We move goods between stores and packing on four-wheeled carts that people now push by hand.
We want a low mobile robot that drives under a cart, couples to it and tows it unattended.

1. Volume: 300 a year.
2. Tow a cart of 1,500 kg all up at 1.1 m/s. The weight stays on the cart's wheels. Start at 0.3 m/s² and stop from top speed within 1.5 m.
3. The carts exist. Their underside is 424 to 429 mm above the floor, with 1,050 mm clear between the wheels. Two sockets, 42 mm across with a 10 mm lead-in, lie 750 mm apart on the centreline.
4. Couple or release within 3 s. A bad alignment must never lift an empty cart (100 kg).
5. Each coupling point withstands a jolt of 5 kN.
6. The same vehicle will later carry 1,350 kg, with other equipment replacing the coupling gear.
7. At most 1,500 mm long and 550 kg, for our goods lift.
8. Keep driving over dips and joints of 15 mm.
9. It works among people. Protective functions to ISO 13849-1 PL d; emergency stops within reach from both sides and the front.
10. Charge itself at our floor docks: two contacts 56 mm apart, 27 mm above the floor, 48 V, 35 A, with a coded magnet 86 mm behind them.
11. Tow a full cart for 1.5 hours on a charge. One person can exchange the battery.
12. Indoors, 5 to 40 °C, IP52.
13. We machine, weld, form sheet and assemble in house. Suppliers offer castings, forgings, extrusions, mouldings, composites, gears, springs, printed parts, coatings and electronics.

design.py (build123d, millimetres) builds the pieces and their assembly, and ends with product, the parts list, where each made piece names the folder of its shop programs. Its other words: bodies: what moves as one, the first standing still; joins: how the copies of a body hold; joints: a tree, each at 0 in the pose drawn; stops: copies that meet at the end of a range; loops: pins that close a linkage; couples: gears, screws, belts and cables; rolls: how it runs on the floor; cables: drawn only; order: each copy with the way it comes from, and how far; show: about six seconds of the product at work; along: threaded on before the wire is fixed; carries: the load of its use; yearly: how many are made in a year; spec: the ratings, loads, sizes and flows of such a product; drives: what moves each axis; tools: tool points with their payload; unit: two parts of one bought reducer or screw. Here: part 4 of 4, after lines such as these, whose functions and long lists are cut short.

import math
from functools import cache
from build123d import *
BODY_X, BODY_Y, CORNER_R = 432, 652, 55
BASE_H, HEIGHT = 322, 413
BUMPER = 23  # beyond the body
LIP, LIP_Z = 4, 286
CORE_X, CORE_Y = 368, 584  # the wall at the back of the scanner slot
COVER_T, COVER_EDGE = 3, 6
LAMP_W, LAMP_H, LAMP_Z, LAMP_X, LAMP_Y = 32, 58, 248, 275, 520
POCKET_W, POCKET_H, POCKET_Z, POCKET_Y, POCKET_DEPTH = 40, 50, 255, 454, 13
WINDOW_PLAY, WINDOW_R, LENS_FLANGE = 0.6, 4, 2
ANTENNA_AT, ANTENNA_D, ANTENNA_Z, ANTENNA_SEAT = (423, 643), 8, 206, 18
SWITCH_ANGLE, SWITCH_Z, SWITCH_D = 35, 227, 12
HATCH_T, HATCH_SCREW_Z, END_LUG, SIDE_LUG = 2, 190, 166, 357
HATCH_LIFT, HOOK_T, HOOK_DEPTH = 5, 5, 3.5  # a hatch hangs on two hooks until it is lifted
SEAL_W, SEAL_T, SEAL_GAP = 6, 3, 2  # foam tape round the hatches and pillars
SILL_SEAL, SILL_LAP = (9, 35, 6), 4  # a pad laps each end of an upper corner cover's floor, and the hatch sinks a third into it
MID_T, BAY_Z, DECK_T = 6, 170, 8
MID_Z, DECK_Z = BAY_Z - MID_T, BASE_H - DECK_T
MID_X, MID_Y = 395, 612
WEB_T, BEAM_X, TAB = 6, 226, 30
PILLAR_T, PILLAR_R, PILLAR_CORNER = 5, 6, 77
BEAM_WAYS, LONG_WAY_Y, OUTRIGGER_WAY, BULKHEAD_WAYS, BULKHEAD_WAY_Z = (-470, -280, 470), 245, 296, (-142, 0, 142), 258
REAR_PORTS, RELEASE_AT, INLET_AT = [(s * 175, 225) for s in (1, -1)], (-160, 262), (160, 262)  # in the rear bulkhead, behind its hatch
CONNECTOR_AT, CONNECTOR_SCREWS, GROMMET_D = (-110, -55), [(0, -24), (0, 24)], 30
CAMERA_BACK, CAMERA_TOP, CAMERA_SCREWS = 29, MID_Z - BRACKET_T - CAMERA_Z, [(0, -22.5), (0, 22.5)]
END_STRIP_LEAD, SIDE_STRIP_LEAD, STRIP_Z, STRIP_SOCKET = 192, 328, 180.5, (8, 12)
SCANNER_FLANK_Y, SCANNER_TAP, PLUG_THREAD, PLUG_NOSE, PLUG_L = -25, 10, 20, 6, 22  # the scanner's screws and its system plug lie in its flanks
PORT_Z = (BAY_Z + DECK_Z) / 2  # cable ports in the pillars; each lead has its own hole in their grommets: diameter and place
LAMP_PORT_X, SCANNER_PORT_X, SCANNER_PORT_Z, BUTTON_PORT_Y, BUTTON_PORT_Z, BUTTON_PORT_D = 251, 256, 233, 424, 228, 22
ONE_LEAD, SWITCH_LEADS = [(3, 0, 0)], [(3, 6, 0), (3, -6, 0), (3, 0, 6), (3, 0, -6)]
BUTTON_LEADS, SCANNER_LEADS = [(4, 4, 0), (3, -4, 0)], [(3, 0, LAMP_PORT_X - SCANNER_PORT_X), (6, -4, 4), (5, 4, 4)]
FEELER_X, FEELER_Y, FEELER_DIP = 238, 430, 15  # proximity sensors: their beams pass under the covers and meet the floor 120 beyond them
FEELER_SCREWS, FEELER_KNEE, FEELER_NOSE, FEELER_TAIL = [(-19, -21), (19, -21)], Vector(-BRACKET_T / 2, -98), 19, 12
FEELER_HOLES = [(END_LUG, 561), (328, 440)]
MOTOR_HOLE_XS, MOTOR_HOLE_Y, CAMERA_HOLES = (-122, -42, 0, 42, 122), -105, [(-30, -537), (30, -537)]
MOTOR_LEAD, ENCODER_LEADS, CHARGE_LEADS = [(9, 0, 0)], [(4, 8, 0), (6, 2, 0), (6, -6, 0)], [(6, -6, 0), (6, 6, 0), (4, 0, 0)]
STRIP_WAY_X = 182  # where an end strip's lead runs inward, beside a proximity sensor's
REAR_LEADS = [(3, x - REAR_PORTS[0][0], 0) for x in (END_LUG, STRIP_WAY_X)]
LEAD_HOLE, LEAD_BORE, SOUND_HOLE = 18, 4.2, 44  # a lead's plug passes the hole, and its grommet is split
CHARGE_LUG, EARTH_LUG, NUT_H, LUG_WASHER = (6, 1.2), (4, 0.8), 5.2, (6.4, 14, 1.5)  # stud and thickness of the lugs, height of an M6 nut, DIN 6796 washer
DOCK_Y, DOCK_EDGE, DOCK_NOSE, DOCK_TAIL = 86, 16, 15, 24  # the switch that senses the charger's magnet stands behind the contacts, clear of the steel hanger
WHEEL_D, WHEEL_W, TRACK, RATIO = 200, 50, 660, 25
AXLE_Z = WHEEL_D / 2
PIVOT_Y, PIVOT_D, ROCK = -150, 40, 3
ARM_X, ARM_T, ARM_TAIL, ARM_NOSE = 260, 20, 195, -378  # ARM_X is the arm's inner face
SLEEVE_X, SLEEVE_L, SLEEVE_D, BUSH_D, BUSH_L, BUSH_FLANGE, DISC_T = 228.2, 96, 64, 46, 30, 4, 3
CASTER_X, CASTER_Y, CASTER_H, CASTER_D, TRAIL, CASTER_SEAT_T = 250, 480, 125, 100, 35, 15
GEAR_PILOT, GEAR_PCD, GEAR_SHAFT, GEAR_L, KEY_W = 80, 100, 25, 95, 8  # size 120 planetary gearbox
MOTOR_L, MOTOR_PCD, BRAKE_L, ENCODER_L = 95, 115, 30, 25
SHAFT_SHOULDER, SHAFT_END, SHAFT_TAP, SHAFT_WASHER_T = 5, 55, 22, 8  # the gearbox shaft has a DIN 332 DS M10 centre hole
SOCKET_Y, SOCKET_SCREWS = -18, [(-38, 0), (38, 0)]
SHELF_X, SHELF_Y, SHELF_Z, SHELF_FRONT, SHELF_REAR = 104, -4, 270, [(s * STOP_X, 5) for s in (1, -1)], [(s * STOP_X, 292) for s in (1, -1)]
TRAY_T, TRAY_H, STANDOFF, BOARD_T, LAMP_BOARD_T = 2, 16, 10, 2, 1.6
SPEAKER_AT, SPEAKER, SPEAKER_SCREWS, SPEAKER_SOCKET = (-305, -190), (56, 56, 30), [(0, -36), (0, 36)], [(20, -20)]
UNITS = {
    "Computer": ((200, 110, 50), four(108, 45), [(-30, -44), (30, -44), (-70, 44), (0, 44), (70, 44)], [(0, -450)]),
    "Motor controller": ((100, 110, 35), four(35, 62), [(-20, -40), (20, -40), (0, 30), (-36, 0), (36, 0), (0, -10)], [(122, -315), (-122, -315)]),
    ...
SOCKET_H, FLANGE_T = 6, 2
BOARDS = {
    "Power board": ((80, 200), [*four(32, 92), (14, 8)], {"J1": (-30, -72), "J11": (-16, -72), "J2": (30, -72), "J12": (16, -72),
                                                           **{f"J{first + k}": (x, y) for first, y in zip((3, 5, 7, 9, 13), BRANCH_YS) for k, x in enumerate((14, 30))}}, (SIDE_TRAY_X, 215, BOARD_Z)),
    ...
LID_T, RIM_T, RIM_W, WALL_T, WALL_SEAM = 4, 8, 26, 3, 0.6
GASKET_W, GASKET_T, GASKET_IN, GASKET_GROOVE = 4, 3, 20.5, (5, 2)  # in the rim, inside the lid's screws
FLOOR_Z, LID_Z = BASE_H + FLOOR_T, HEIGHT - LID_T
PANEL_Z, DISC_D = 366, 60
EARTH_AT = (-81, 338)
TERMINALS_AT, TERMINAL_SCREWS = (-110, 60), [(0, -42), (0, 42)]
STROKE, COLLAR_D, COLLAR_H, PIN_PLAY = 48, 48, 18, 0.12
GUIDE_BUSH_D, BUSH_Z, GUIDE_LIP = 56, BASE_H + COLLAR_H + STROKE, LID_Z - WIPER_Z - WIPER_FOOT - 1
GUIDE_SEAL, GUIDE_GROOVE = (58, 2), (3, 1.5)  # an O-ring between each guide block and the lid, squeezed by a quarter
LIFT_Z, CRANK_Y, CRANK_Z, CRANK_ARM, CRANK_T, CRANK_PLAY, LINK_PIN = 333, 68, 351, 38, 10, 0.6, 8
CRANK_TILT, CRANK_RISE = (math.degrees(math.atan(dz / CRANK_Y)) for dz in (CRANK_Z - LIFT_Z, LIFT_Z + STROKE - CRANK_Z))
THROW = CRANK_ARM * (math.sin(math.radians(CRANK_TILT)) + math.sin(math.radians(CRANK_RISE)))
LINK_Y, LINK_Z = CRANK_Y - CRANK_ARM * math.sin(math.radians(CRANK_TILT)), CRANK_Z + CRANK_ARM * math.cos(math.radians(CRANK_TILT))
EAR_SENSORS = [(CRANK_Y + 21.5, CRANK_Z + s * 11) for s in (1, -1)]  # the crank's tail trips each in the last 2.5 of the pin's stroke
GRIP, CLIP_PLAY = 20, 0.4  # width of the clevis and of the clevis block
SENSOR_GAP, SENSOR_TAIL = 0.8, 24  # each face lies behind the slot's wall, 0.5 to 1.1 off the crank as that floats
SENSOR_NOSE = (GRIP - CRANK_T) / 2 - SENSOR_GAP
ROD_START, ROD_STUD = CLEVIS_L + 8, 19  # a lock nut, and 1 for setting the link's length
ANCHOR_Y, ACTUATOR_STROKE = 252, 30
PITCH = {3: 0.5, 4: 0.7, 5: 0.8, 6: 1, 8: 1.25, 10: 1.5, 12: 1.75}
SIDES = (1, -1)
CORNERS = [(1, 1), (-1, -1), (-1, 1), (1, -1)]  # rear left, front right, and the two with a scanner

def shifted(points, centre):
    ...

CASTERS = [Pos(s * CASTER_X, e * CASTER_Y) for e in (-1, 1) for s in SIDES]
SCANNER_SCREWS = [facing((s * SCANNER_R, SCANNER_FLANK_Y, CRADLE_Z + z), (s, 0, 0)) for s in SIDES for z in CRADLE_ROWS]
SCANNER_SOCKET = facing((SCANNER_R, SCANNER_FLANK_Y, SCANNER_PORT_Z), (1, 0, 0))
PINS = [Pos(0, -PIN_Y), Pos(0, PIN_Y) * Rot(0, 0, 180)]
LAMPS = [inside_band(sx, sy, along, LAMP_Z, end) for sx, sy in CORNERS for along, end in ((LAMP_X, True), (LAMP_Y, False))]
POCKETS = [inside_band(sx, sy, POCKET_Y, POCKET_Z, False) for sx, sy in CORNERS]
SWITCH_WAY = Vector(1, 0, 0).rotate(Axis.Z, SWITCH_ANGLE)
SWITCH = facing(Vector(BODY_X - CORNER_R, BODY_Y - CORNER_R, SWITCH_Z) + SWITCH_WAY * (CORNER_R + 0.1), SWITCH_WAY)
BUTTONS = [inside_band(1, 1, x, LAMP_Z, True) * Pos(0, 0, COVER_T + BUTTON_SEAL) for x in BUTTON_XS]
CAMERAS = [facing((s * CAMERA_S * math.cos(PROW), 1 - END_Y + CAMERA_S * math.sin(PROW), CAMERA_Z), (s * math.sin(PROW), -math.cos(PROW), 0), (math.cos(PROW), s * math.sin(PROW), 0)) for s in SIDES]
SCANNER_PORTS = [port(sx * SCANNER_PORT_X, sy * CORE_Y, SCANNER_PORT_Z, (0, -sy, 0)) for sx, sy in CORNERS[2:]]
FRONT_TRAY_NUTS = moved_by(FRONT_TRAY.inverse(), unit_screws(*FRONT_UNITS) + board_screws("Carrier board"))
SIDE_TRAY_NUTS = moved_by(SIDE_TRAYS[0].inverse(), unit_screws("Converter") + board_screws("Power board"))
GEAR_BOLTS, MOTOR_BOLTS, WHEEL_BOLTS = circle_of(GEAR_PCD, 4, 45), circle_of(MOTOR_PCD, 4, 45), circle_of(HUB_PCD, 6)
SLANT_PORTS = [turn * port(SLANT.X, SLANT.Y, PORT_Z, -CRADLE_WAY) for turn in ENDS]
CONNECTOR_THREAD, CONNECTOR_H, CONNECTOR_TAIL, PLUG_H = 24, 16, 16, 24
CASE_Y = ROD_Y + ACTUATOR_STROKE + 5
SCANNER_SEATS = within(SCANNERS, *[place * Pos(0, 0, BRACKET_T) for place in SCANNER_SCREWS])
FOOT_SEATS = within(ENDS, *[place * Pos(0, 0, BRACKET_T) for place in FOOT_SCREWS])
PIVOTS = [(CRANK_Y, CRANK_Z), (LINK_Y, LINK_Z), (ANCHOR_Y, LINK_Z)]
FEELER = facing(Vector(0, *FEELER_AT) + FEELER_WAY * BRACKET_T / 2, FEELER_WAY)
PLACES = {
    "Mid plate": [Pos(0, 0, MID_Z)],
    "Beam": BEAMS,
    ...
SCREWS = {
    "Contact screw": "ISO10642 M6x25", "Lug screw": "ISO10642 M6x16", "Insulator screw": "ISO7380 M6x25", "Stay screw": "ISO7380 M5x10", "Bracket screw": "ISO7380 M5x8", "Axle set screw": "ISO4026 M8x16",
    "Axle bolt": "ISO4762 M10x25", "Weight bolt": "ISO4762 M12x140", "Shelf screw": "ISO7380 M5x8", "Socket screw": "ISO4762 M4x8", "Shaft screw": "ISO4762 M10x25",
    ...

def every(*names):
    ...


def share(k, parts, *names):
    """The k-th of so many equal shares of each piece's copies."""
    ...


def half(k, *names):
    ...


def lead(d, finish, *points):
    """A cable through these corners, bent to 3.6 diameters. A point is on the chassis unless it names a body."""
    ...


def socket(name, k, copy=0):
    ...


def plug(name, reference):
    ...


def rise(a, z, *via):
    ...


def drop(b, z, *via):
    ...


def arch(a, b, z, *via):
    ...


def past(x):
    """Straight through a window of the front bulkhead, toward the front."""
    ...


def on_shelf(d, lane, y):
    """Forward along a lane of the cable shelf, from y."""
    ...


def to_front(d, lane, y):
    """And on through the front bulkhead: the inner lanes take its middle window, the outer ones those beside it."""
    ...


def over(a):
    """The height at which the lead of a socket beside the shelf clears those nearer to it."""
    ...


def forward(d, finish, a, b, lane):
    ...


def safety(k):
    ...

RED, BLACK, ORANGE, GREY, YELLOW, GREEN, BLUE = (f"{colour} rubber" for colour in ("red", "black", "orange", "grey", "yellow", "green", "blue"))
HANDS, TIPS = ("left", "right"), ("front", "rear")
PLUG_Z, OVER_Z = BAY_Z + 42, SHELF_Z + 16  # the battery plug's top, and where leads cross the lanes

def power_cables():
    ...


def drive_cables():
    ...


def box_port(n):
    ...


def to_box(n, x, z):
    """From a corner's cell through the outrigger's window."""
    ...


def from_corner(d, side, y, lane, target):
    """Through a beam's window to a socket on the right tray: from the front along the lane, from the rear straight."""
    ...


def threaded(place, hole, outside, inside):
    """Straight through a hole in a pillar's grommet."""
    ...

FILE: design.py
def corner_cables():
    """Each lead to an upper corner cover has a loop of slack, so that the cover comes away far enough to unplug it."""
    for k, (sx, sy) in enumerate(CORNERS):
        here = lambda *points: [(sx * x, sy * y, z) for x, y, z in points]
        inward = lambda d, y, lane, target: from_corner(d, sx, sy * y, lane, target)
        lamp, port_z = COVER_T + LENS_FLANGE + LAMP_BOARD_T + 5.5, REAR_PORTS[0][1]
        (_, tail, tail_z), (_, knee, knee_z) = ((FEELER * Pos(0, 0, FEELER_TAIL + along)).position + (0, 0, MID_Z) for along in (0, 10))
        end_z, side_z, stop_z = PORT_Z if sx == sy else SCANNER_PORT_Z, *(BUTTON_PORT_Z + hole[1] for hole in BUTTON_LEADS[::-1])
        yield lead(3, BLACK, *here((LAMP_X, BODY_Y - lamp, LAMP_Z), *arch((LAMP_X, 626, LAMP_Z), (LAMP_PORT_X, 626, end_z), 278), (LAMP_PORT_X, 490, end_z), *to_box(3, 280, end_z)))
        yield lead(3, BLACK, *here((BODY_X - lamp, LAMP_Y, LAMP_Z), *arch((408, LAMP_Y, LAMP_Z), (408, 484, side_z), 278), (408, BUTTON_PORT_Y, side_z), (340, BUTTON_PORT_Y, side_z), *to_box(7, 340, side_z)[1:]))
        yield lead(3, BLACK, *here((MID_X + tail, FEELER_Y, tail_z), (MID_X + knee, FEELER_Y, knee_z), (MID_X + knee, FEELER_Y, 92), (*FEELER_HOLES[1], 125), (*FEELER_HOLES[1], 215), *to_box(6, 328, 215)))
        yield lead(3, BLACK, *here((FEELER_X, MID_Y + tail, tail_z), (FEELER_X, MID_Y + knee, knee_z), (FEELER_X, MID_Y + knee, 110), (END_LUG, MID_Y + knee, 110), (*FEELER_HOLES[0], 135), (*FEELER_HOLES[0], port_z),
                                   (END_LUG, 460, port_z), (256, 460, port_z), *to_box(2, 256, port_z)))
        if sx == sy:
            # Each status strip's lead has slack to lift its hatch off and unplug it
            yield lead(3, BLACK, *here((END_STRIP_LEAD, CORE_Y - STRIP_SOCKET[1], STRIP_Z), (END_STRIP_LEAD, 560, STRIP_Z), (212, 566, 295), (STRIP_WAY_X, 574, 295), (STRIP_WAY_X, 574, port_z), (STRIP_WAY_X, 475, port_z),
                                       (266, 475, port_z), *to_box(1, 266, port_z)))
            yield lead(3, BLACK, *here((ANTENNA_AT[0] - 2.9, ANTENNA_AT[1] - 2.9, LIP_Z + 1.5), (398, 618, LIP_Z + 1.5)), *threaded(SLANT_PORTS[k], (SWITCH_LEADS, ONE_LEAD)[k][0], 30, 60),
                       *inward(3, 500, -81, socket("Router", 1 + k)))
        else:
            yield lead(3, BLACK, *here((CORE_X - STRIP_SOCKET[1], SIDE_STRIP_LEAD, STRIP_Z), *arch((344, SIDE_STRIP_LEAD, STRIP_Z), box_port(5), 295)))
            for hole, colour, y, lane, target in zip(SCANNER_LEADS[1:], (GREEN, BLUE), (488, 502), (78, 85), (safety((17, 2)[k - 2]), socket("Router", 2 + k))):
                loop = [(PLACES["Scanner plug"][k - 2] * Pos(0, 0, z)).position + (0, 0, hole[1]) for z in (PLUG_L, PLUG_L + 11)]
                yield lead(hole[0], colour, *loop, *threaded(SCANNER_PORTS[k - 2], hole, 48, 50), *inward(hole[0], y, lane, target))
        yield lead(4, YELLOW, *here((BODY_X - COVER_T - POCKET_DEPTH - 25.5, POCKET_Y, POCKET_Z), (375, POCKET_Y, POCKET_Z), (375, BUTTON_PORT_Y, 262), (408, BUTTON_PORT_Y, 262), (408, BUTTON_PORT_Y, stop_z),
                                    (320, BUTTON_PORT_Y, stop_z)), *inward(4, 440, (0, -77, 0, 72)[k], safety((15, 4, 16, 1)[k])))
        trunk, inlet = here(box_port(0))[0], plug("Carrier board", ("J4", "J7", "J5", "J6")[k])
        yield lead(7, GREY, *rise(trunk, 268, (sx * (BEAM_X - 26), trunk[1])), *([(sx * 140, trunk[1], OVER_Z), *to_front(7, (14, 0, -17)[k], trunk[1])] if sy > 0 else []), *drop(inlet, 268))
        if k == 0:
            inner = SWITCH.position - SWITCH_WAY * 24
            power, resume = ([tuple((place * Pos(0, 0, -z)).position) for z in (24, 40)] for place in BUTTONS)
            slack = lambda a, hole, z: [*arch(a, threaded(SLANT_PORTS[0], hole, 24, 0)[0], z), threaded(SLANT_PORTS[0], hole, 0, 50)[1]]
            yield lead(3, BLACK, inner, *arch(tuple(inner - SWITCH_WAY * 14), (392, 574, PORT_Z - 6), 266), *threaded(SLANT_PORTS[0], SWITCH_LEADS[1], 30, 30), *to_box(5, 298, 222))
            yield lead(3, RED, power[0], *slack(power[1], SWITCH_LEADS[2], 290), (BEAM_X + 26, 510, 268), (BEAM_X - 26, 510, 268), (140, 510, OVER_Z), *on_shelf(3, 0, 510), *drop((0, SOCKET_Y - 12, PLUG_Z), SHELF_Z + 1.5))
            yield lead(3, YELLOW, resume[0], *slack(resume[1], SWITCH_LEADS[3], 290), *inward(3, 480, 0, safety(18)))


def signal_cables():
    for k, (camera, hole) in enumerate(zip(CAMERAS, CAMERA_HOLES[::-1])):
        yield lead(4, BLACK, (camera * Pos(0, -37, -CAMERA_BACK)).position, (camera * Pos(0, -37, -62)).position, (*hole, 120), *drop(socket("Computer", 1 - k), 264, hole))
    yield lead(3, BLACK, *arch((*shifted(SPEAKER_SOCKET, SPEAKER_AT)[0], BAY_Z + SPEAKER[2] + SOCKET_H), socket("Computer", 2), 256, (-BEAM_X - 26, BEAM_WAYS[1]), (-BEAM_X + 26, BEAM_WAYS[1]), (-BEAM_X + 46, -390)))
    yield lead(5, GREY, *arch(plug("Carrier board", "J10"), socket("Computer", 3), 264))
    yield forward(5, BLUE, socket("Router", 0), socket("Computer", 4), -10)
    yield lead(5, BLUE, *arch(safety(20), socket("Router", 3), 266))
    yield forward(6, GREY, safety(12), plug("Carrier board", "J11"), -24)


def module_cables():
    top = FLOOR_Z + 60
    terminal = lambda x, y: (TERMINALS_AT[0] + x, TERMINALS_AT[1] + y, FLOOR_Z + 28)
    below, above = (lambda x, y=0, z=z: (CONNECTOR_AT[0] + x, CONNECTOR_AT[1] + y, BASE_H + z) for z in (-CONNECTOR_TAIL, CONNECTOR_H + PLUG_H))
    yield lead(7, GREY, *arch(plug("Carrier board", "J12"), below(4), 262, *past(-30)[::-1]))
    yield lead(5, YELLOW, *rise(safety(0), over(safety(0))), *on_shelf(5, -86, safety(0)[1]), *drop(below(-4), SHELF_Z + 2.5))
    yield lead(4, YELLOW, *arch(safety(5), below(0, 7), OVER_Z + 2, (safety(5)[0] + 11, safety(2)[1]), (safety(5)[0] + 11, 40)))
    yield lead(7, GREY, *arch(above(4), terminal(16, -24), top))
    yield lead(5, YELLOW, *arch(above(-4), terminal(-16, -24), top))
    yield lead(4, YELLOW, *arch(above(0, 7), terminal(-16, -12), top - 8, (CONNECTOR_AT[0], 0)))
    yield lead(6, GREY, *arch(terminal(16, 0), plug("Relay board", "J1"), top + 8))
    yield lead(5, YELLOW, *arch(terminal(16, 12), plug("Relay board", "J8"), top))
    yield lead(4, YELLOW, *arch(terminal(16, 24), plug("Relay board", "J9"), top + 4))
    yield lead(4, YELLOW, *rise(terminal(-16, 0), top + 8, (-150, -100), (-150, -480)), (0, -560, PANEL_Z), (0, 27 - BODY_Y, PANEL_Z))
    yield lead(3, GREEN, *rise(terminal(-16, 24), top + 2, (-156, -60), (-156, -500)), *[(EARTH_AT[0], y, EARTH_AT[1] + 2 * EARTH_LUG[0]) for y in (-600, WALL_T + 2 * EARTH_LUG[0] - BODY_Y)])
    for k, pin in enumerate(PINS):
        spots = lambda *points: [tuple((pin * Pos(*p)).position) for p in points]
        outlet = [[f"{TIPS[k]} actuator case", p] for p in spots((38, CASE_Y + 10, LINK_Z), (38, CASE_Y - 28, LINK_Z))]
        yield lead(5, BLACK, *outlet, *spots((90, CASE_Y - 28, LINK_Z), (90, 240, LINK_Z)), *drop(plug("Relay board", ("J3", "J6")[k]), LINK_Z))
        for n, (s, (y, z)) in enumerate(zip(SIDES, EAR_SENSORS)):
            on_floor = spots(*[(s * 66, along, FLOOR_Z + 2) for along in (140, 220)])
            yield lead(3, BLACK, *spots((s * (GRIP / 2 + SENSOR_TAIL), y, z), (s * 66, y, z)), *on_floor, *spots((s * 66, 270, top - 20)), *drop(plug("Relay board", ("J5", "J4", "J7", "J2")[2 * k + n]), top - 20))


# ---- Order of assembly
UP, DOWN, FACES = (0, 0, 1), (0, 0, -1), [(0, 1, 0), (0, -1, 0), (1, 0, 0), (-1, 0, 0)]
RELAY_SCREWS = len(BOARDS["Relay board"][1])


def put(names, way=UP, travel=200):
    return {"put": [names] if isinstance(names, str) else names, "from": [round(v, 4) for v in Vector(way).normalized()], "travel": travel}


def one_by_one(names, way=UP, travel=200):
    return [put(name, way, travel) for name in names]


def group(name, first, *steps):
    return {"group": name, "steps": [{"put": [first] if isinstance(first, str) else first}, *steps]}


def outward(place):
    return place.z_axis.direction


def caster(k):
    return [put(share(k, 4, "Caster plate", "Caster fork", "Caster wheels"), DOWN), put(share(k, 4, "Caster washer"), DOWN, 140), put(share(k, 4, "Caster bolt"), DOWN, 140)]


def chassis_steps():
    yield {"put": ["Mid plate-1"]}
    for name in ("Front bulkhead", "Rear bulkhead", "Beam", "Outrigger", "Fender", "Gearbox cap", "Battery stop", "Top rail", "Corner pillar", "Scanner pillar", "Hatch lug"):
        yield put(every(name))
    yield put(every("Caster post", "Contact hanger"), DOWN)
    yield group("axle", "Cross axle-1", *[put(name, (s, 0, 0), 160) for name, s in zip(every("Pivot cheek"), SIDES)], put(every("Axle set screw"), DOWN, 30))
    yield put("@axle", DOWN)
    yield put(every("Axle washer"))
    yield put(every("Axle bolt"))
    yield from caster(2) + caster(3)
    yield group("contacts", "Contact insulator-1", put(every("Charging contact"), DOWN, 30), put(every("Contact screw", "Lug screw"), DOWN, 40),
                put(every("Charge lug"), UP, 40), put(every("Lug washer"), UP, 40), put(every("Contact nut", "Dock switch"), UP, 40))
    yield put("@contacts", DOWN, 60)
    yield put(every("Insulator screw"), DOWN, 40)
    yield put(every("Insulator nut"), UP, 30)


def bogie_steps(k):
    out, inside, name, mine = (SIDES[k], 0, 0), (-SIDES[k], 0, 0), HANDS[k], lambda *names: half(k, *names)
    bearings = [share(2 * k + n, 4, "Bearing inner", "Bearing outer") for n in (0, 1)]
    yield group(f"{name} hub", mine("Hub"), put(bearings[0], inside, 40), put(mine("Bearing spacer"), out, 40), put(bearings[1], out, 40))
    yield group(f"{name} flange", mine("Drive stub"), put(mine("Drive ring"), out, 30), *[put(share(n, 12, "Coupling sleeve", "Coupling rubber"), out, 20) for n in range(6 * k, 6 * k + 6)])
    yield group(f"{name} gearbox", mine("Gearbox case", "Gearbox output", "Gearbox input"), put(mine("Key"), (0, 1, 0), 70))
    yield group(f"{name} bogie", mine("Bogie arm"), put(mine("Pivot sleeve"), out, 100), put(mine("Caster seat"), (0, -1, 0), 180), put(mine("Pivot bush")[0], inside, 50), put(mine("Pivot bush")[1], out, 50),
                put(f"@{name} gearbox", inside, 110), put(mine("Spindle"), out, 100), put(mine("Gearbox bolt"), out, 110),
                put(mine("Motor stator", "Motor rotor", "Brake body", "Brake disc", "Encoder case", "Encoder disc"), inside, 60), put(mine("Motor bolt"), inside, 180),
                put(f"@{name} hub", out, 70), put(mine("Spindle circlip"), out, 20), put(mine("Wheel rim", "Wheel tyre"), out, 70), put(f"@{name} flange", out, 110),
                put(mine("Shaft washer"), out, 60), put(mine("Shaft screw", "Wheel screw"), out, 70),
                *one_by_one(mine("Traction weight"), (0, 1, 0), 340), put(mine("Weight bolt"), inside, 290), *caster(k))
    yield put(f"@{name} bogie", out, 420)
    yield put(mine("Spacer disc"), out, 80)
    yield put(mine("Axle circlip"), out, 80)


def electric_steps():
    yield put(every("Motor grommet", "Encoder grommet", "Charge grommet", "Lead grommet"), UP, 20)
    for name in ("Pillar grommet", "Antenna grommet", "Lamp grommet", "Scanner grommet", "Button grommet", "Strip grommet", "Rear grommet", "Edge guard", "Long edge guard"):
        yield from (put(copy, -outward(place), 20) for copy, place in zip(every(name), PLACES[name]))
    yield from (put(copy, (sx, sy, 0), 120) for copy, (sx, sy) in zip(every("Pillar seal"), CORNERS))
    for k, place in enumerate(PLACES["Proximity sensor"]):
        yield group(f"feeler {k + 1}", f"Sensor bracket-{k + 1}", put(f"Proximity sensor-{k + 1}", outward(place), 40))
        yield put(f"@feeler {k + 1}", DOWN)
    for k, place in enumerate(CAMERAS):
        yield group(f"camera {k + 1}", half(k, "Camera"), put(half(k, "Camera bracket"), -outward(place), 60), put(half(k, "Camera screw"), -outward(place), 40))
        yield put(f"@camera {k + 1}", DOWN)
    yield put(every("Cover stay"), DOWN)
    yield put(every("Bracket screw", "Stay screw"), DOWN)
    nuts = iter(every("Clinch nut"))
    for name, spots in zip(every("Front tray", "Side tray"), (FRONT_TRAY_NUTS, SIDE_TRAY_NUTS, SIDE_TRAY_NUTS)):
        yield group(name.lower(), name, put([next(nuts) for _ in spots], DOWN, 20))
        yield put(f"@{name.lower()}")
    yield {"put": every("Battery slide"), "path": [[0, 8, 0], [0, 0, 200]]}
    yield put(every("Battery plug", "Junction box", "Speaker"))
    yield put(every("Isolator", "Isolator knob"), (1, 0, 0), 150)
    yield put(every("Tray screw", "Slide screw"))
    yield put(every(*UNITS) + every("Standoff")[:-RELAY_SCREWS])
    yield put(every("Unit screw")[:-2] + every("Power board", "Carrier board"))
    yield put(every("Board screw")[:-RELAY_SCREWS] + ["Cable shelf-1"])
    yield put(half(0, "Shelf screw"))
    yield put(every("Release switch", "Charge socket"), FACES[0], 60)
    yield put(half(1, "Shelf screw") + every("Stop nut")[-2:], FACES[1], 40)


def cover_steps():
    for name, (sx, sy) in zip(every("Lower corner", "Lower scanner corner"), CORNERS):
        yield put(name, (sx, sy, 0), 280)
    yield group("front cover", "Front cover-1", put("Camera bezel-1", FACES[0], 100))
    for name, way in zip(("Rear cover-1", "@front cover", *every("Side cover")), FACES):
        yield put(name, way, 120)
    yield put(every("Cover washer"))
    yield put(every("Cover screw"))
    yield put("Battery-1", FACES[0], 660)
    yield group("latch", "Battery latch-1", put("Battery cushion-1", FACES[1], 20))
    yield put("@latch", FACES[0], 100)
    yield put(every("Latch screw"), FACES[0], 100)


UPPER_CORNERS, HATCH_SEALS = every("Upper switch corner", "Upper corner", "Upper scanner corner"), every("End hatch seal", "Side hatch seal")


def scanner_steps():
    """Each scanner is hung, plugged in and levelled while its corner is still open."""
    for k in (0, 1):
        sides = (2 * k, 2 * k + 1)
        screwed = lambda names, seats: [put(share(n, 4, name), outward(seats[2 * n]), 30) for name in names for n in sides]
        yield group(f"scanner {k + 1}", half(k, "Scanner body", "Scanner hood"), put(half(k, "Scanner collar"), DOWN, 60), *screwed(("Scanner bracket", "Scanner washer", "Scanner screw"), SCANNER_SEATS))
        yield put(f"@scanner {k + 1}")
        yield from screwed(("Foot washer", "Foot screw"), FOOT_SEATS)
        yield put(half(k, "Scanner plug"), outward(PLACES["Scanner plug"][k]), 60)

def deck_steps():
    """The upper corner covers are plugged in and stand on blocks in the scanner slot until the deck takes their posts."""
    for k, (name, (sx, sy)) in enumerate(zip(UPPER_CORNERS, CORNERS)):
        lamps = [put(f"{piece}-{n + 1}", -outward(LAMPS[n]), 12) for n in (2 * k, 2 * k + 1) for piece in ("Lamp lens", "Lamp board")]
        way = outward(POCKETS[k])
        switch = [put("Mode switch-1", SWITCH_WAY, 40), put("Switch nut-1", -SWITCH_WAY, 30), put(every("Push button"), outward(BUTTONS[0]), 40), put(every("Switch nut")[1:], -outward(BUTTONS[0]), 30)] if k == 0 else []
        yield group(f"corner {k + 1}", name, *lamps, put(f"Button pocket-{k + 1}", -way, 30), put(share(k, 5, "Stop switch", "Stop knob"), way, 60), put(f"Stop nut-{k + 1}", -way, 40), *switch,
                    put(share(k, 4, "Sill seal"), UP, 100), put(share(k, 4, "Cover post"), UP, 100), put(share(k, 4, "Post washer"), DOWN, 30), put(share(k, 4, "Post screw"), DOWN, 30))
        yield put(f"@corner {k + 1}", (sx, sy, 0), 280)
    yield group("deck", "Deck-1", put(every("End lip", "Side lip", "Antenna bumper", "Scanner bumper"), DOWN, 120), put(every("Bumper sleeve"), DOWN, 120),
                put(every("Lip screw", "Bumper screw"), DOWN, 160), put(every("Deck dowel", "Module socket"), UP, 40), put(every("Socket screw"), UP, 40))
    yield put("@deck")
    yield put(every("Deck screw", "Post top screw"), UP, 40)
    yield put(every("Antenna"), DOWN, 150)
    for k, (hatch_copy, strip, way) in enumerate(zip(every("End hatch", "Side hatch"), every("End status strip", "Side status strip"), FACES)):
        top_seal, foot_seal = HATCH_SEALS[2 * k:2 * k + 2]
        yield group(f"hatch {k + 1}", hatch_copy, put(share(k, 4, "Hatch hook"), -Vector(way), 40), put(strip, way, 60), put([top_seal, *[f"Fender seal-{k - 1}"] * (k > 1)], -Vector(way), 60), put(foot_seal, DOWN, 20))
        yield {"put": [f"@hatch {k + 1}"], "path": [[0, 0, HOOK_DEPTH + 0.5], list(Vector(way) * 120)]}
        yield put(share(k, 4, "Hatch screw"), way, 120)


def pin_groups(k):
    mine, along = lambda *names: half(k, *names), Vector(0, SIDES[k], 0)
    yield group(f"{TIPS[k]} pin", mine("Pin"), put(mine("Lift dowel"), (1, 0, 0), 60))
    yield group(f"{TIPS[k]} guide", mine("Guide block"), put(mine("Guide bush"), DOWN, 80), put(mine("Wiper"), UP, 30), put(f"@{TIPS[k]} pin", DOWN, 100))
    yield group(f"{TIPS[k]} crank", mine("Clevis block"), put(mine("Bell crank"), UP, 60), put(mine("Clevis pin")[0], (SIDES[k], 0, 0), 40), put(mine("Pin clip")[0], UP, 80))
    yield group(f"{TIPS[k]} link", mine("Actuator rod", "Actuator case"), put(mine("Draw nut"), -along, 30), put(mine("Clevis"), -along, 30))


def pin_steps(k):
    s, tilt = SIDES[k], math.radians(CRANK_TILT)
    pins, clips = half(k, "Clevis pin"), half(k, "Pin clip")
    yield put(f"@{TIPS[k]} guide", UP, 110)
    yield {"put": [f"@{TIPS[k]} crank"], "path": [[0, s * 50 * math.cos(tilt), 50 * math.sin(tilt)], [0, 0, 100]]}
    yield put(half(k, "Block dowel", "Guide bolt", "Block bolt"), UP, 110)
    yield from (put(f"@{TIPS[k]} link", UP, 70), put(pins[1:], (s, 0, 0), 40), put(clips[1:], UP, 50))
    for name, side in zip(half(k, "Pin sensor"), SIDES):
        yield put(name, (s * side, 0, 0), 30)


def module_steps():
    front, rear = FACES[1], FACES[0]
    behind_wall = lambda name: {"put": [name], "path": [[0, 40, 0], [0, 0, 100]]}
    yield from (*pin_groups(0), *pin_groups(1))
    yield group("module", "Module floor-1", put(every("Module rib", "Lifting boss")), put("Module wall-1"), put("Rim-1", UP, 40), put(every("Guide dowel")), *pin_steps(0), *pin_steps(1),
                put(every("Standoff")[-RELAY_SCREWS:] + ["Terminal strip-1"]), put(every("Unit screw")[-2:] + ["Relay board-1"]), put(every("Board screw")[-RELAY_SCREWS:]),
                put(every("Stop disc", "Blanking cap", "Earth screw"), front, 30), put(share(4, 5, "Stop switch", "Stop knob"), front, 50), put("Stop nut-5", rear, 35),
                *map(behind_wall, every("Earth lug", "Earth nut", "Mount plate")), put(every("Keeper screw", "Mount screw"), front, 30))
    yield put("@module", UP, 60)
    yield put(every("Module bolt", "Module plug"), UP, 130)
    yield from one_by_one(every("Ballast slab"), UP, 100)
    yield put(every("Slab washer"), UP, 30)
    yield put(every("Slab bolt"), UP, 100)
    yield put(every("Lid gasket", "Guide seal"), UP, 30)
    yield put("Lid-1", UP, 30)
    yield put(every("Lid screw"), UP, 30)


# ---- Joins within a body
def pairs(first, second, how):
    """Each copy of the first list with its share of the second."""
    size = len(second) // len(first)
    return [[a, b, how] for k, a in enumerate(first) for b in second[k * size:(k + 1) * size]]


def joins():
    # MAG fillet welds
    yield from pairs(["Mid plate-1"], every("Beam", "Front bulkhead", "Rear bulkhead", "Outrigger", "Corner pillar", "Scanner pillar", "Fender", "Gearbox cap", "Battery stop", "Hatch lug", "Caster post", "Contact hanger"), "weld")
    yield from pairs(every("Beam"), every("Top rail"), "weld") + pairs(every("Beam"), every("Outrigger"), "weld") + pairs(every("Beam"), every("Front bulkhead", "Rear bulkhead") * 2, "weld")
    pillars = every("Corner pillar", "Scanner pillar")
    by_beam = [pillars[k] for k in (0, 3, 1, 2)]
    yield from pairs(every("Beam"), by_beam, "weld") + pairs(every("Outrigger"), by_beam, "weld")
    yield from pairs(every("Bogie arm"), every("Pivot sleeve"), "weld") + pairs(every("Bogie arm"), every("Caster seat"), "weld") + pairs(every("Drive stub"), every("Drive ring"), "weld")
    yield from pairs(["Module floor-1"], every("Module wall", "Module rib", "Lifting boss"), "weld") + pairs(["Module wall-1"], ["Rim-1"], "weld")
    yield from pairs(every("End hatch", "Side hatch"), every("Hatch hook"), "weld")  # TIG
    for seat, piece in (("Pivot sleeve", "Pivot bush"), ("Spindle", "Bearing inner"), ("Hub", "Bearing outer"), ("Guide block", "Guide bush"), ("Pin", "Lift dowel"),
                        ("Drive ring", "Coupling rubber"), ("Deck", "Deck dowel"), ("Module floor", "Guide dowel"), ("Module floor", "Block dowel"), ("Antenna bumper", "Antenna"), ("Gearbox output", "Key")):
        yield from pairs(every(seat), every(piece), "press")
    nuts, count = every("Clinch nut"), len(FRONT_TRAY_NUTS)
    yield from pairs(every("Front tray"), nuts[:count], "press") + pairs(every("Side tray"), nuts[count:], "press")
    yield from pairs(every("Antenna bumper", "Scanner bumper"), every("Bumper sleeve"), "press")
    yield from pairs(["Module wall-1"], every("Blanking cap"), "snap") + pairs(["Mid plate-1"], every("Motor grommet", "Encoder grommet", "Charge grommet"), "snap")
    # Lenses and pockets are cemented in. The bezel and the lamp boards lie in elastic beads that can be cut; strips, seals, collars and cushion have an adhesive back.
    yield from (["Front cover-1", "Camera bezel-1", "glue"], ["Battery latch-1", "Battery cushion-1", "glue"], ["Rim-1", "Lid gasket-1", "glue"])
    yield from pairs(UPPER_CORNERS, every("Lamp lens"), "glue") + pairs(UPPER_CORNERS, every("Button pocket"), "glue") + pairs(every("Lamp lens"), every("Lamp board"), "glue")
    yield from pairs(pillars, every("Pillar seal"), "glue") + pairs(every("Scanner body"), every("Scanner collar"), "glue") + pairs(UPPER_CORNERS, every("Sill seal"), "glue")
    yield from pairs(every("End hatch", "Side hatch"), every("End status strip", "Side status strip"), "glue")
    yield from pairs(every("End hatch", "Side hatch"), HATCH_SEALS[::2], "glue") + pairs(every("End status strip", "Side status strip"), HATCH_SEALS[1::2], "glue") + pairs(every("Side hatch"), every("Fender seal"), "glue")


# ---- What moves
def bodies():
    yield "chassis", ["Mid plate-1"]
    for k, hand in enumerate(HANDS):
        yield f"{hand} bogie", half(k, "Bogie arm", "Pivot sleeve", "Pivot bush", "Caster seat", "Traction weight", "Weight bolt", "Gearbox case", "Gearbox bolt", "Motor stator", "Motor bolt", "Brake body",
                                    "Encoder case", "Spindle", "Bearing inner", "Bearing spacer", "Spindle circlip") + share(k, 4, "Caster plate", "Caster washer", "Caster bolt")
        yield f"{hand} wheel", half(k, "Hub", "Bearing outer", "Wheel rim", "Wheel tyre", "Drive ring", "Drive stub", "Shaft washer", "Shaft screw", "Coupling sleeve", "Coupling rubber", "Wheel screw", "Gearbox output", "Key")
        yield f"{hand} rotor", half(k, "Motor rotor", "Brake disc", "Encoder disc", "Gearbox input")
    for k, name in enumerate(CASTER_NAMES):
        yield f"{name} fork", share(k, 4, "Caster fork")
        yield f"{name} caster", share(k, 4, "Caster wheels")
    for k, tip in enumerate(TIPS):
        yield f"{tip} pin", half(k, "Pin", "Lift dowel")
        yield f"{tip} crank", half(k, "Bell crank")
        yield f"{tip} actuator case", half(k, "Actuator case")
        yield f"{tip} link", half(k, "Actuator rod", "Draw nut", "Clevis") + [f"{name}-{3 * k + 2}" for name in ("Clevis pin", "Pin clip")]


CASTER_NAMES = [f"{tip} {hand}" for tip in TIPS for hand in HANDS]
ACROSS = [1, 0, 0]


def joint(name, kind, on, moves, at, axis, **more):
    return {"name": name, "type": kind, "on": on, "moves": moves, "at": list(at), "axis": list(axis), **more}


def on_pin(k, y, z):
    return list((PINS[k] * Pos(0, y, z)).position)


def joints():
    for s, hand in zip(SIDES, HANDS):
        bogie = f"{hand} bogie"
        yield joint(bogie, "hinge", "chassis", bogie, (s * (SLEEVE_X + SLEEVE_L / 2), PIVOT_Y, AXLE_Z), ACROSS, range=[-ROCK, ROCK], holds_by="load")
        yield joint(f"{hand} wheel", "hinge", bogie, f"{hand} wheel", (s * TRACK / 2, 0, AXLE_Z), ACROSS)
        yield joint(f"{hand} rotor", "hinge", bogie, f"{hand} rotor", (s * (ARM_X - GEAR_L - MOTOR_L / 2), 0, AXLE_Z), ACROSS)
    for k, (name, place) in enumerate(zip(CASTER_NAMES, CASTERS)):
        yield joint(f"{name} swivel", "hinge", f"{HANDS[k]} bogie" if k < 2 else "chassis", f"{name} fork", (place * Pos(0, 0, CASTER_H - 16)).position, UP)
        yield joint(f"{name} caster", "hinge", f"{name} fork", f"{name} caster", PLACES["Caster wheels"][k].position, ACROSS)
    for k, tip in enumerate(TIPS):
        yield joint(f"{tip} pin", "slide", "chassis", f"{tip} pin", on_pin(k, 0, BUSH_Z), UP, range=[0, STROKE])
        yield joint(f"{tip} crank", "hinge", "chassis", f"{tip} crank", on_pin(k, *PIVOTS[0]), ACROSS)
        yield joint(f"{tip} actuator swing", "hinge", "chassis", f"{tip} actuator case", on_pin(k, *PIVOTS[2]), ACROSS)
        yield joint(f"{tip} actuator", "slide", f"{tip} actuator case", f"{tip} link", on_pin(k, CASE_Y, LINK_Z), (0, SIDES[k], 0))


# ---- Pieces
def made(material, finish, *names):
    return {name: {"folder": name.lower().replace(" ", "_"), "material": material, "finish": finish} for name in names}


def bought(what, finish, grams, material="steel", **more):
    return {"bought": what, "finish": finish, "material": material, "grams": grams, **more}


def thread(d, start, end, male=False, pitch=None):
    return {"male": male, "d": d, "pitch": pitch or PITCH[d], "from": list(start), "to": list(end)}


def tapped_at(place, d, depth, pitch=None):
    return thread(d, place.position, (place * Pos(0, 0, -depth)).position, pitch=pitch)


JET, DARK = "#17191d paint", "#17191d plastic"
GEARBOX = "planetary gearbox size 120, 25:1, 110 N m, with keyed input and lip seal"
MOTOR = "brushless servo motor 48 V 1 kW 3000 rpm 3.2 N m, with 24 V 2.8 N m brake and two-channel safety encoder of 1024 periods with two outputs"
CASTER = "twin-wheel swivel castor 100 mm, polyurethane, 500 kg"
WHEEL = "drive wheel 200 x 50, polyurethane 93 Shore A on cast iron"
SCANNER = "safety laser scanner 24 V 7 W, 275 degrees, with switched fields and Ethernet data output"
STOP = "emergency stop switch 22 mm, two channels, 24 V 2 A"
ACTUATOR_N, ACTUATOR_SPEED = 1500, 10
RAISING_CUT_OUT = 750  # the rod retracts to raise the pin; it has its full force to draw the pin down
ACTUATOR = f"linear actuator 24 V 50 W {ACTUATOR_N} N {ACTUATOR_SPEED} mm/s, stroke {ACTUATOR_STROKE}, self-locking screw that holds 3500 N, with end switches and an overload cut-out for each direction, set to {RAISING_CUT_OUT} N retracting and to full force extending"
ISOLATING = "battery isolator switch 60 V 200 A"
BUSHING = "rubber coupling bush 18 x 10 on a steel sleeve, for M8"

PIECES = {
    **made("structural steel S355", JET, "Mid plate", "Beam", "Top rail", "Front bulkhead", "Rear bulkhead", "Outrigger", "Battery stop", "Hatch lug", "Caster post", "Lifting boss"),
    **made("mild steel S235", JET, "Corner pillar", "Scanner pillar", "Fender", "Gearbox cap", "Contact hanger", "Module floor", "Module wall", "Rim", "Module rib", "Lid"),
    **made("structural steel S355", "zinc steel", "Pivot cheek", "Bogie arm", "Pivot sleeve", "Caster seat", "Drive stub", "Drive ring", "Guide block", "Clevis block", "Bell crank"),
    **made("mild steel S235", "zinc steel", "Sensor bracket", "Camera bracket", "Spacer disc", "Traction weight", "Scanner bracket", "Battery latch", "Cover stay", "Mount plate", "Ballast slab", "Shaft washer"),
    **made("steel C45", "blackened steel", "Spindle", "Hub"),
    **made("free-cutting steel 11SMnPb30", "zinc steel", "Bearing spacer", "Clevis"),
    **made("alloy steel 42CrMo4", "nickel", "Cross axle"),
    **made("alloy steel 42CrMo4", "chrome", "Pin"),
    **made("phosphor bronze", "bronze", "Pivot bush", "Guide bush"),
    **made("copper", "copper", "Charging contact"),
    **made("phenolic laminate", "#3a2418 plastic", "Contact insulator"),
    **made("acetal (POM)", "black plastic", "Battery slide"),
    **made("galvanised steel DX51D", "zinc steel", "Front tray", "Side tray", "Cable shelf"),
    **made("aluminium 6061-T6", JET, "Deck"),
    **made("aluminium 6061-T6", "aluminium", "Cover post"),
    **made("aluminium 6063-T6", JET, "End lip", "Side lip"),
    **made("aluminium 5052-H32", JET, "End hatch", "Side hatch", "Hatch hook", "Front cover", "Rear cover", "Side cover"),
    **made("rubber EPDM", "#17191d rubber", "Antenna bumper", "Scanner bumper"),
    **made("foam", "#17191d rubber", "Scanner collar"),
    **made("ABS", DARK, "Lower corner", "Lower scanner corner", "Upper corner", "Upper switch corner", "Upper scanner corner", "Camera bezel"),
    **made("ABS", "#f2d21b plastic", "Button pocket"),
    **made("acrylic", "#eef6ff plastic", "Lamp lens"),
    **made("FR4", "green", "Power board", "Carrier board", "Relay board", "Lamp board"),
    **{name: {"bought": size} for name, size in SCREWS.items()},
    **{name: {"bought": SCREWS[name], "finish": "stainless steel"} for name in ("Lid screw", "Mount screw", "Earth screw", "Lug screw", "Contact screw")},
    "Contact nut": {"bought": "ISO4032 M6"},
    "Earth nut": {"bought": "ISO4032 M4"},
    "Insulator nut": {"bought": "ISO7040 M6"},
    "Draw nut": {"bought": "ISO4032 M8"},
    "Axle washer": {"bought": "ISO7089 M10"},
    **dict.fromkeys(["Caster washer", "Slab washer"], {"bought": "ISO7089 M12"}),
    "Lug washer": bought("conical spring washer DIN 6796 M6, as pressed flat", "stainless steel", 1.4, "stainless steel"),
    "Coupling sleeve": bought(BUSHING, "zinc steel", 6),
    "Coupling rubber": bought(BUSHING, "black rubber", 1.3, "rubber NBR"),
    "Clinch nut": {"bought": "CLINCH M4"},
    "Charge lug": bought("angled cable lug M6, 6 mm2", "tin", 5, "copper"),
    "Earth lug": bought("angled cable lug M4, 1.5 mm2", "tin", 1.5, "copper"),
    "Bumper sleeve": bought("flanged spacer sleeve 5.5 x 8 x 27.5", "zinc steel", 7),
    "Battery cushion": bought("self-adhesive EPDM foam pad 160 x 20 x 6", "black rubber", 3, "foam"),
    "Deck dowel": {"bought": "ISO2338 10x16"},
    "Guide dowel": {"bought": "ISO2338 8x20"},
    "Block dowel": {"bought": "ISO2338 8x30"},
    "Lift dowel": {"bought": "ISO2338 8x40"},
    "Pin clip": {"bought": "DIN6799 6"},
    "Clevis pin": bought(f"headed hinge pin 8 x {GRIP + CLIP_PLAY:g}, grooved for a clip", "zinc steel", 12),
    "Axle circlip": bought("circlip DIN 471 40 x 1.75", "blackened steel", 6, "spring steel", flexible=True),
    "Spindle circlip": bought("circlip DIN 471 55 x 2", "blackened steel", 12, "spring steel", flexible=True),
    "Key": bought("parallel key DIN 6885 B 8 x 7 x 40", "steel", 18),
    "Bearing inner": bought("ball bearing 6011-2RS C3, 55 x 90 x 18", "steel", 190),
    "Bearing outer": bought("ball bearing 6011-2RS C3, 55 x 90 x 18", "steel", 200),
    "Wheel rim": bought(WHEEL, "dark grey paint", 4400, "cast iron"),
    "Wheel tyre": bought(WHEEL, "#2b2b2b rubber", 350, "polyurethane"),
    "Gearbox case": bought(GEARBOX, "dark grey paint", 5000, threads=[thread(10, (*p, 0), (*p, -20)) for p in GEAR_BOLTS] + [thread(8, (*p, -GEAR_L), (*p, 18 - GEAR_L)) for p in MOTOR_BOLTS]),
    "Gearbox output": bought(GEARBOX, "steel", 1600, threads=[thread(10, (0, 0, SHAFT_END), (0, 0, SHAFT_END - SHAFT_TAP))]),
    "Gearbox input": bought(GEARBOX, "steel", 600),
    "Motor stator": bought(MOTOR, "black paint", 2900, "aluminium"),
    "Motor rotor": bought(MOTOR, "steel", 1400),
    "Brake body": bought(MOTOR, "zinc steel", 950),
    "Brake disc": bought(MOTOR, "grey plastic", 80),
    "Encoder case": bought(MOTOR, "black plastic", 110, "aluminium"),
    "Encoder disc": bought(MOTOR, "steel", 20),
    "Caster plate": bought(CASTER, "zinc steel", 1500),
    "Caster fork": bought(CASTER, "zinc steel", 850),
    "Caster wheels": bought(CASTER, "#8a2a22 plastic", 1700, "polyurethane on cast iron"),
    "Battery": bought("lithium NMC battery pack 47.7 V 34.2 Ah with protection circuit (BMS), thermistor, on/off pilot and 150 A fuse", "dark grey paint", 14000, "aluminium"),
    "Battery plug": bought("blind-mate battery connector 60 V 175 A with pilot contacts", "grey plastic", 120, "PBT"),
    "Isolator": bought(ISOLATING, "black plastic", 190, "PBT"),
    "Isolator knob": bought(ISOLATING, "#d81e24 plastic", 15, "PA6"),
    "Computer": bought("fanless navigation computer 24 V 45 W", "aluminium", 1500, "aluminium"),
    "Speaker": bought("cased loudspeaker 8 ohm 5 W, cone in its foot", "black plastic", 150, "ABS"),
    "Motor controller": bought("servo drive 48 V 25 A, 75 A peak, with two-channel safe torque off", "#28508c paint", 550, "aluminium"),
    "Contactor": bought("three-pole safe-stop contactor 48 V 80 A with mirror contact, coil 24 V", "light grey plastic", 330, "PBT"),
    "Converter": bought("DC converter 48 V to 24 V 360 W", "aluminium", 500, "aluminium"),
    "Router": bought("dual-band wireless router with four-port Ethernet switch 24 V 7 W", "dark grey paint", 280, "aluminium"),
    "Safety controller": bought("safety controller 24 V 8 W, ISO 13849-1 PL d, with two-axis speed monitor and Ethernet", "#e8c400 plastic", 600, "PC"),
    "Junction box": bought("eight-port junction box 24 V with a CANopen I/O node, three inputs or 0.5 A outputs a port", "black plastic", 90, "PBT"),
    "Terminal strip": bought("terminal blocks 24 V 10 A on a rail of 35", "grey plastic", 130, "PA6"),
    "Standoff": bought("hexagon spacer M4 x 10, male and female", "brass", 3, "brass", threads=[thread(4, (0, 0, 0), (0, 0, -6), True), thread(4, (0, 0, STANDOFF), (0, 0, 2))]),
    "Scanner body": bought(SCANNER, "#202226 paint", 1000, "aluminium", threads=[tapped_at(place, 5, SCANNER_TAP) for place in SCANNER_SCREWS] + [tapped_at(SCANNER_SOCKET, PLUG_THREAD, PLUG_NOSE + 2, 1)]),
    "Scanner plug": bought("keyed system plug M20 for the scanner, 24 V 2 A, IP65", "black plastic", 25, "PBT", threads=[thread(PLUG_THREAD, (0, 0, 0), (0, 0, -PLUG_NOSE), True, 1)]),
    "Scanner hood": bought(SCANNER, "#050608 plastic", 150, "PC"),
    "Camera": bought("USB depth camera 5 V 2 W, 90 x 25 x 25", "#0a0a0c plastic", 72, "aluminium", threads=[thread(3, (*p, -CAMERA_BACK), (*p, 6 - CAMERA_BACK)) for p in CAMERA_SCREWS]),
    "Proximity sensor": bought("optical distance sensor M12, 24 V 0.5 W, range 200", "nickel", 20, "brass", threads=[thread(12, (0, 0, 0), (0, 0, -FEELER_NOSE), True, 1)]),
    "Pin sensor": bought("flush inductive sensor M8, 24 V 0.2 W, range 2", "nickel", 12, "brass", threads=[thread(8, (0, 0, 0), (0, 0, -SENSOR_NOSE), True, 1)]),
    "Dock switch": bought("coded magnetic safety switch M12, two channels, 24 V 0.1 A, range 8", "#d81e24 plastic", 15, "PBT", threads=[thread(12, (0, 0, 0), (0, 0, -DOCK_NOSE), True, 1)]),
    "Antenna": bought("dual-band rod antenna", "black plastic", 10, "TPE"),
    "End status strip": bought("RGB LED strip in a diffuser with M8 socket, 24 V 4 W, 424 long", "#1aa8ff plastic", 40, "PC"),
    "Side status strip": bought("RGB LED strip in a diffuser with M8 socket, 24 V 7 W, 764 long", "#1aa8ff plastic", 70, "PC"),
    "Stop switch": bought(STOP, "#303236 plastic", 25, "PA6", threads=[thread(22, (0, 0, 0), (0, 0, -28), True, 1)]),
    "Stop knob": bought(STOP, "#d81e24 plastic", 10, "PA6"),
    "Stop nut": bought("panel nut M22 x 1", "black plastic", 2, "PA6", threads=[thread(22, (0, 0, 0), (0, 0, 5), False, 1)]),
    "Stop disc": bought("yellow legend disc 60 mm", "#f2d21b plastic", 3, "PVC"),
    "Mode switch": bought("rotary selector switch 12 mm, 24 V 1 A", "black plastic", 12, "PA6", threads=[thread(SWITCH_D, (0, 0, 0), (0, 0, -24), True, 0.75)]),
    "Push button": bought("sealed push button 12 mm, 24 V 1 A", "black plastic", 8, "PA6", threads=[thread(SWITCH_D, (0, 0, 0), (0, 0, -24), True, 0.75)]),
    "Release switch": bought("three-pole selector switch 22 mm, 24 V 3 A", "#303236 plastic", 35, "PA6", threads=[thread(22, (0, 0, 0), (0, 0, -28), True, 1)]),
    "Charge socket": bought("shrouded panel socket 22 mm for a cable charger, 60 V 20 A", "black plastic", 25, "PA6", threads=[thread(22, (0, 0, 0), (0, 0, -28), True, 1)]),
    "Module socket": bought("keyed flange socket M24, 17 poles, 60 V 8 A", "nickel", 45, "zinc", threads=[thread(CONNECTOR_THREAD, (0, 0, CONNECTOR_H), (0, 0, CONNECTOR_H - 12), False, 1)]),
    "Module plug": bought("keyed cable plug M24, 17 poles, 60 V 8 A", "nickel", 60, "zinc", threads=[thread(CONNECTOR_THREAD, (0, 0, 0), (0, 0, -10), True, 1)]),
    "Switch nut": bought("panel nut M12 x 0.75", "nickel", 1.4, "brass", threads=[thread(SWITCH_D, (0, 0, 0), (0, 0, 3), False, 0.75)]),
    "Blanking cap": bought("snap-in domed blanking plug 20 mm", DARK, 3, "LDPE"),
    **{f"{name} grommet": bought(f"split cable grommet {d} mm for a wall of {t}", "black rubber", grams, "rubber") for name, d, t, grams in (
        ("Lead", LEAD_HOLE, MID_T, 2.6), ("Lamp", LEAD_HOLE, PILLAR_T, 2.4))},
    **{f"{name} grommet": bought(f"split cable grommet {d} mm for a wall of {t}, for leads of {', '.join(str(hole[0]) for hole in leads)}", "black rubber", grams, "rubber") for name, d, t, leads, grams in (
        ("Pillar", GROMMET_D, PILLAR_T, SWITCH_LEADS, 6.6), ("Antenna", GROMMET_D, PILLAR_T, ONE_LEAD, 6.8), ("Scanner", GROMMET_D, PILLAR_T, SCANNER_LEADS, 6.4),
        ("Button", BUTTON_PORT_D, PILLAR_T, BUTTON_LEADS, 3.5), ("Strip", GROMMET_D, WEB_T, REAR_LEADS, 7.6), ("Rear", GROMMET_D, WEB_T, REAR_LEADS[:1], 7.7),
        ("Motor", GROMMET_D, MID_T, MOTOR_LEAD, 7.1), ("Encoder", GROMMET_D, MID_T, ENCODER_LEADS, 7), ("Charge", GROMMET_D, MID_T, CHARGE_LEADS, 7))},
    **{name: bought(f"rubber edge trim for a wall of {WEB_T}, {length} long", "black rubber", grams, "rubber") for name, length, grams in (("Edge guard", 355, 10), ("Long edge guard", 675, 20))},
    **{name: bought(f"self-adhesive EPDM foam tape {SEAL_W} x {SEAL_T}, {length} long", "black rubber", grams, "foam") for name, length, grams in (("End hatch seal", 442, 1.2), ("Side hatch seal", 782, 2.1), ("Fender seal", 270, 0.7), ("Pillar seal", 293, 0.8))},
    "Sill seal": bought("self-adhesive EPDM foam pad {} x {} x {}".format(*SILL_SEAL), "black rubber", 0.3, "foam"),
    "Lid gasket": bought(f"self-adhesive EPDM foam tape {GASKET_W} x {GASKET_T}, 4115 long", "black rubber", 7.4, "foam"),
    **dict.fromkeys(["Cover washer", "Post washer", "Scanner washer", "Foot washer"], bought("large washer ISO 7093 M5", "blackened steel", 1.5)),
    "Wiper": bought("snap-in rod wiper 40 x 45 x 2.5/5, NBR", "black rubber", 1.3, "rubber NBR"),
    "Guide seal": {"bought": "ORING {}x{}".format(*GUIDE_SEAL)},
    "Actuator case": bought(ACTUATOR, "grey paint", 650, "aluminium"),
    "Actuator rod": bought(ACTUATOR, "stainless steel", 200, "stainless steel", threads=[thread(8, (0, 0, 0), (0, 0, -ROD_STUD), True)]),
}

MOTOR_NM, MOTOR_RPM, EFFICIENCY = 3.2, 3000, 0.9
LEVER = CRANK_ARM * math.cos(math.radians(CRANK_RISE)) ** 3 / CRANK_Y  # force at the pin over force in the link, at the top of the stroke, where it is least
LIFT = round(0.95 * LEVER * ACTUATOR_N)

product = {
    "name": "Low cart-towing mobile robot",
    "yearly": 300,
    "pieces": PIECES,
    "bodies": dict(bodies()),
    "joins": list(joins()),
    "joints": list(joints()),
    "loops": [loop for k, tip in enumerate(TIPS) for loop in (
        {"between": [f"{tip} link", f"{tip} crank"], "at": on_pin(k, *PIVOTS[1]), "axis": ACROSS},
        {"between": [f"{tip} crank", f"{tip} pin"], "type": "slot", "at": on_pin(k, 0, LIFT_Z), "axis": ACROSS, "along": list(Vector(0, SIDES[k] * CRANK_Y, CRANK_Z - LIFT_Z).normalized())})],
    "couples": [{"follows": f"{hand} rotor", "drive": f"{hand} wheel", "ratio": RATIO, "between": half(k, "Gearbox input", "Gearbox output"), "unit": True} for k, hand in enumerate(HANDS)],
    "stops": [{"joint": f"{hand} bogie", "at": s * ROCK, "between": [f"Bogie arm-{k + 1}", "Mid plate-1"]} for k, hand in enumerate(HANDS) for s in SIDES]
    + [{"joint": f"{tip} pin", "at": at, "between": [f"Pin-{k + 1}", other]} for k, tip in enumerate(TIPS) for at, other in ((0, "Deck-1"), (STROKE, f"Guide bush-{k + 1}"))],
    "drives": [{"joint": f"{hand} wheel", "by": half(k, "Motor stator", "Motor rotor"), "rated": round(MOTOR_NM * RATIO * EFFICIENCY), "peak": 176, "speed": MOTOR_RPM * 6 / RATIO, "brake": True} for k, hand in enumerate(HANDS)]
    # The actuator's full force draws the pin down; its cut-out ends a lift at half of that. It has no brake: its screw locks itself
    + [{"joint": f"{tip} pin", "by": half(k, "Actuator case", "Actuator rod"), "rated": LIFT, "peak": LIFT, "speed": round(ACTUATOR_SPEED * STROKE / THROW), "brake": True} for k, tip in enumerate(TIPS)],
    "rolls": {"along": [0, -1, 0], "wheels": [[f"{hand} wheel", f"Wheel tyre-{k + 1}"] for k, hand in enumerate(HANDS)] + [[f"{name} caster", f"Caster wheels-{k + 1}"] for k, name in enumerate(CASTER_NAMES)]},
    "tools": [{"on": "Lid-1", "at": [0, 0, HEIGHT], "payload_kg": 1500}],
    "carries": [{"on": ["Deck-1"], "newtons": 13250}],
    # Supply rails and leads; every lead ends in a keyed plug or a booted lug, which is left out, simplified:
    #   48 V, 60 A, 160 A for a second: battery > plug > isolator behind the left hatch > twin studs of the power board, which fuses each motor controller (25 A, 75 A for a second; fuse 80 A) and the converter (8 A; fuse 10 A).
    #   On and off: the power button works the battery's pilot contacts.
    #   Charging, 35 A (fuse 50 A): contacts > third contactor > power board. The safety controller closes it only while the wheels stand and both channels of the dock switch sense the charger's magnet.
    #     It opens it, and checks its mirror contact, before it enables the drives, so the contacts are dead off the dock.
    #   Cable charger, 12 A: the socket behind the rear hatch has its own studs and fuse of 15 A, and wakes a flat battery.
    #   Motors: controller > contactor > orange lead through the mid plate. Encoders: one green lead to their controller, and one to the safety controller, which watches speed and direction and switches the scanners' fields.
    #   Brakes: black lead to the carrier board; each has its own feed from the safety controller, which reads each coil's voltage back and won't drive on if one stays live.
    #     The switch behind the rear hatch releases them past all controllers, each by its own pole, fuse and lead; its third pole keeps the drives cut meanwhile.
    #   24 V, 15 A: converter > carrier board > computer (which feeds router, cameras and speaker), controllers' logic and bus, safety controller, corner modules and top module.
    #   Ethernet (blue): both scanners, the safety controller and the computer > the router's switch.
    #   Corner modules, on the CAN bus: two lamps (white, red, amber), one status strip and two proximity sensors each; the rear left one also takes the mode switch.
    #   Stop circuit, two channels: five buttons (yellow leads) and two scanners (green) > safety controller. It has the drives brake on a watched ramp of 0.7 m/s2 (stop category 1), and at standstill, or if
    #     the ramp is missed, takes away their torque enable, opens their contactors and drops the brakes. It cuts both pin drives at once. Only the resume button resets it.
    #   Module, 24 V, 5 A: carrier board > socket in the deck > plug > terminals > relay board > two actuators and four pin sensors.
    #   Pins: the four sensors > relay board > terminals > plug > safety controller (thin yellow leads), which reads each pin's up and down as an opposed pair. It allows travel only with both pins up or both down,
    #     and sets the scanners' fields for a cart unless both are down. It closes the relay board's two force-guided relays only while the wheels stand, so no fault on that board moves a pin under way.
    "cables": [*power_cables(), *drive_cables(), *corner_cables(), *signal_cables(), *module_cables()],
    "order": [*chassis_steps(), *bogie_steps(0), *bogie_steps(1), *electric_steps(), *cover_steps(), *scanner_steps(), *deck_steps(), *module_steps()],
    "show": [
        {"move": {"roll": 300}, "seconds": 0.7},
        {"move": {"front pin": STROKE, "rear pin": STROKE}, "seconds": 2.5},
        {"light": True, "seconds": 0.2},
        {"move": {"roll": 900}, "seconds": 1},
        {"move": {"front pin": 0, "rear pin": 0}, "seconds": 2.5},
    ],
    "spec": {
        "size": [2 * (BODY_X + BUMPER), 2 * (BODY_Y + BUMPER), HEIGHT],
        "grams": 440000,
        "volts": 48,
        "ip": 52,
        "loads": [{"on": f"Pin-{k}", "newtons": 5000, "way": [0, 1, 0], "at": on_pin(k - 1, 0, HEIGHT - 12)} for k in (1, 2)],
    },
}
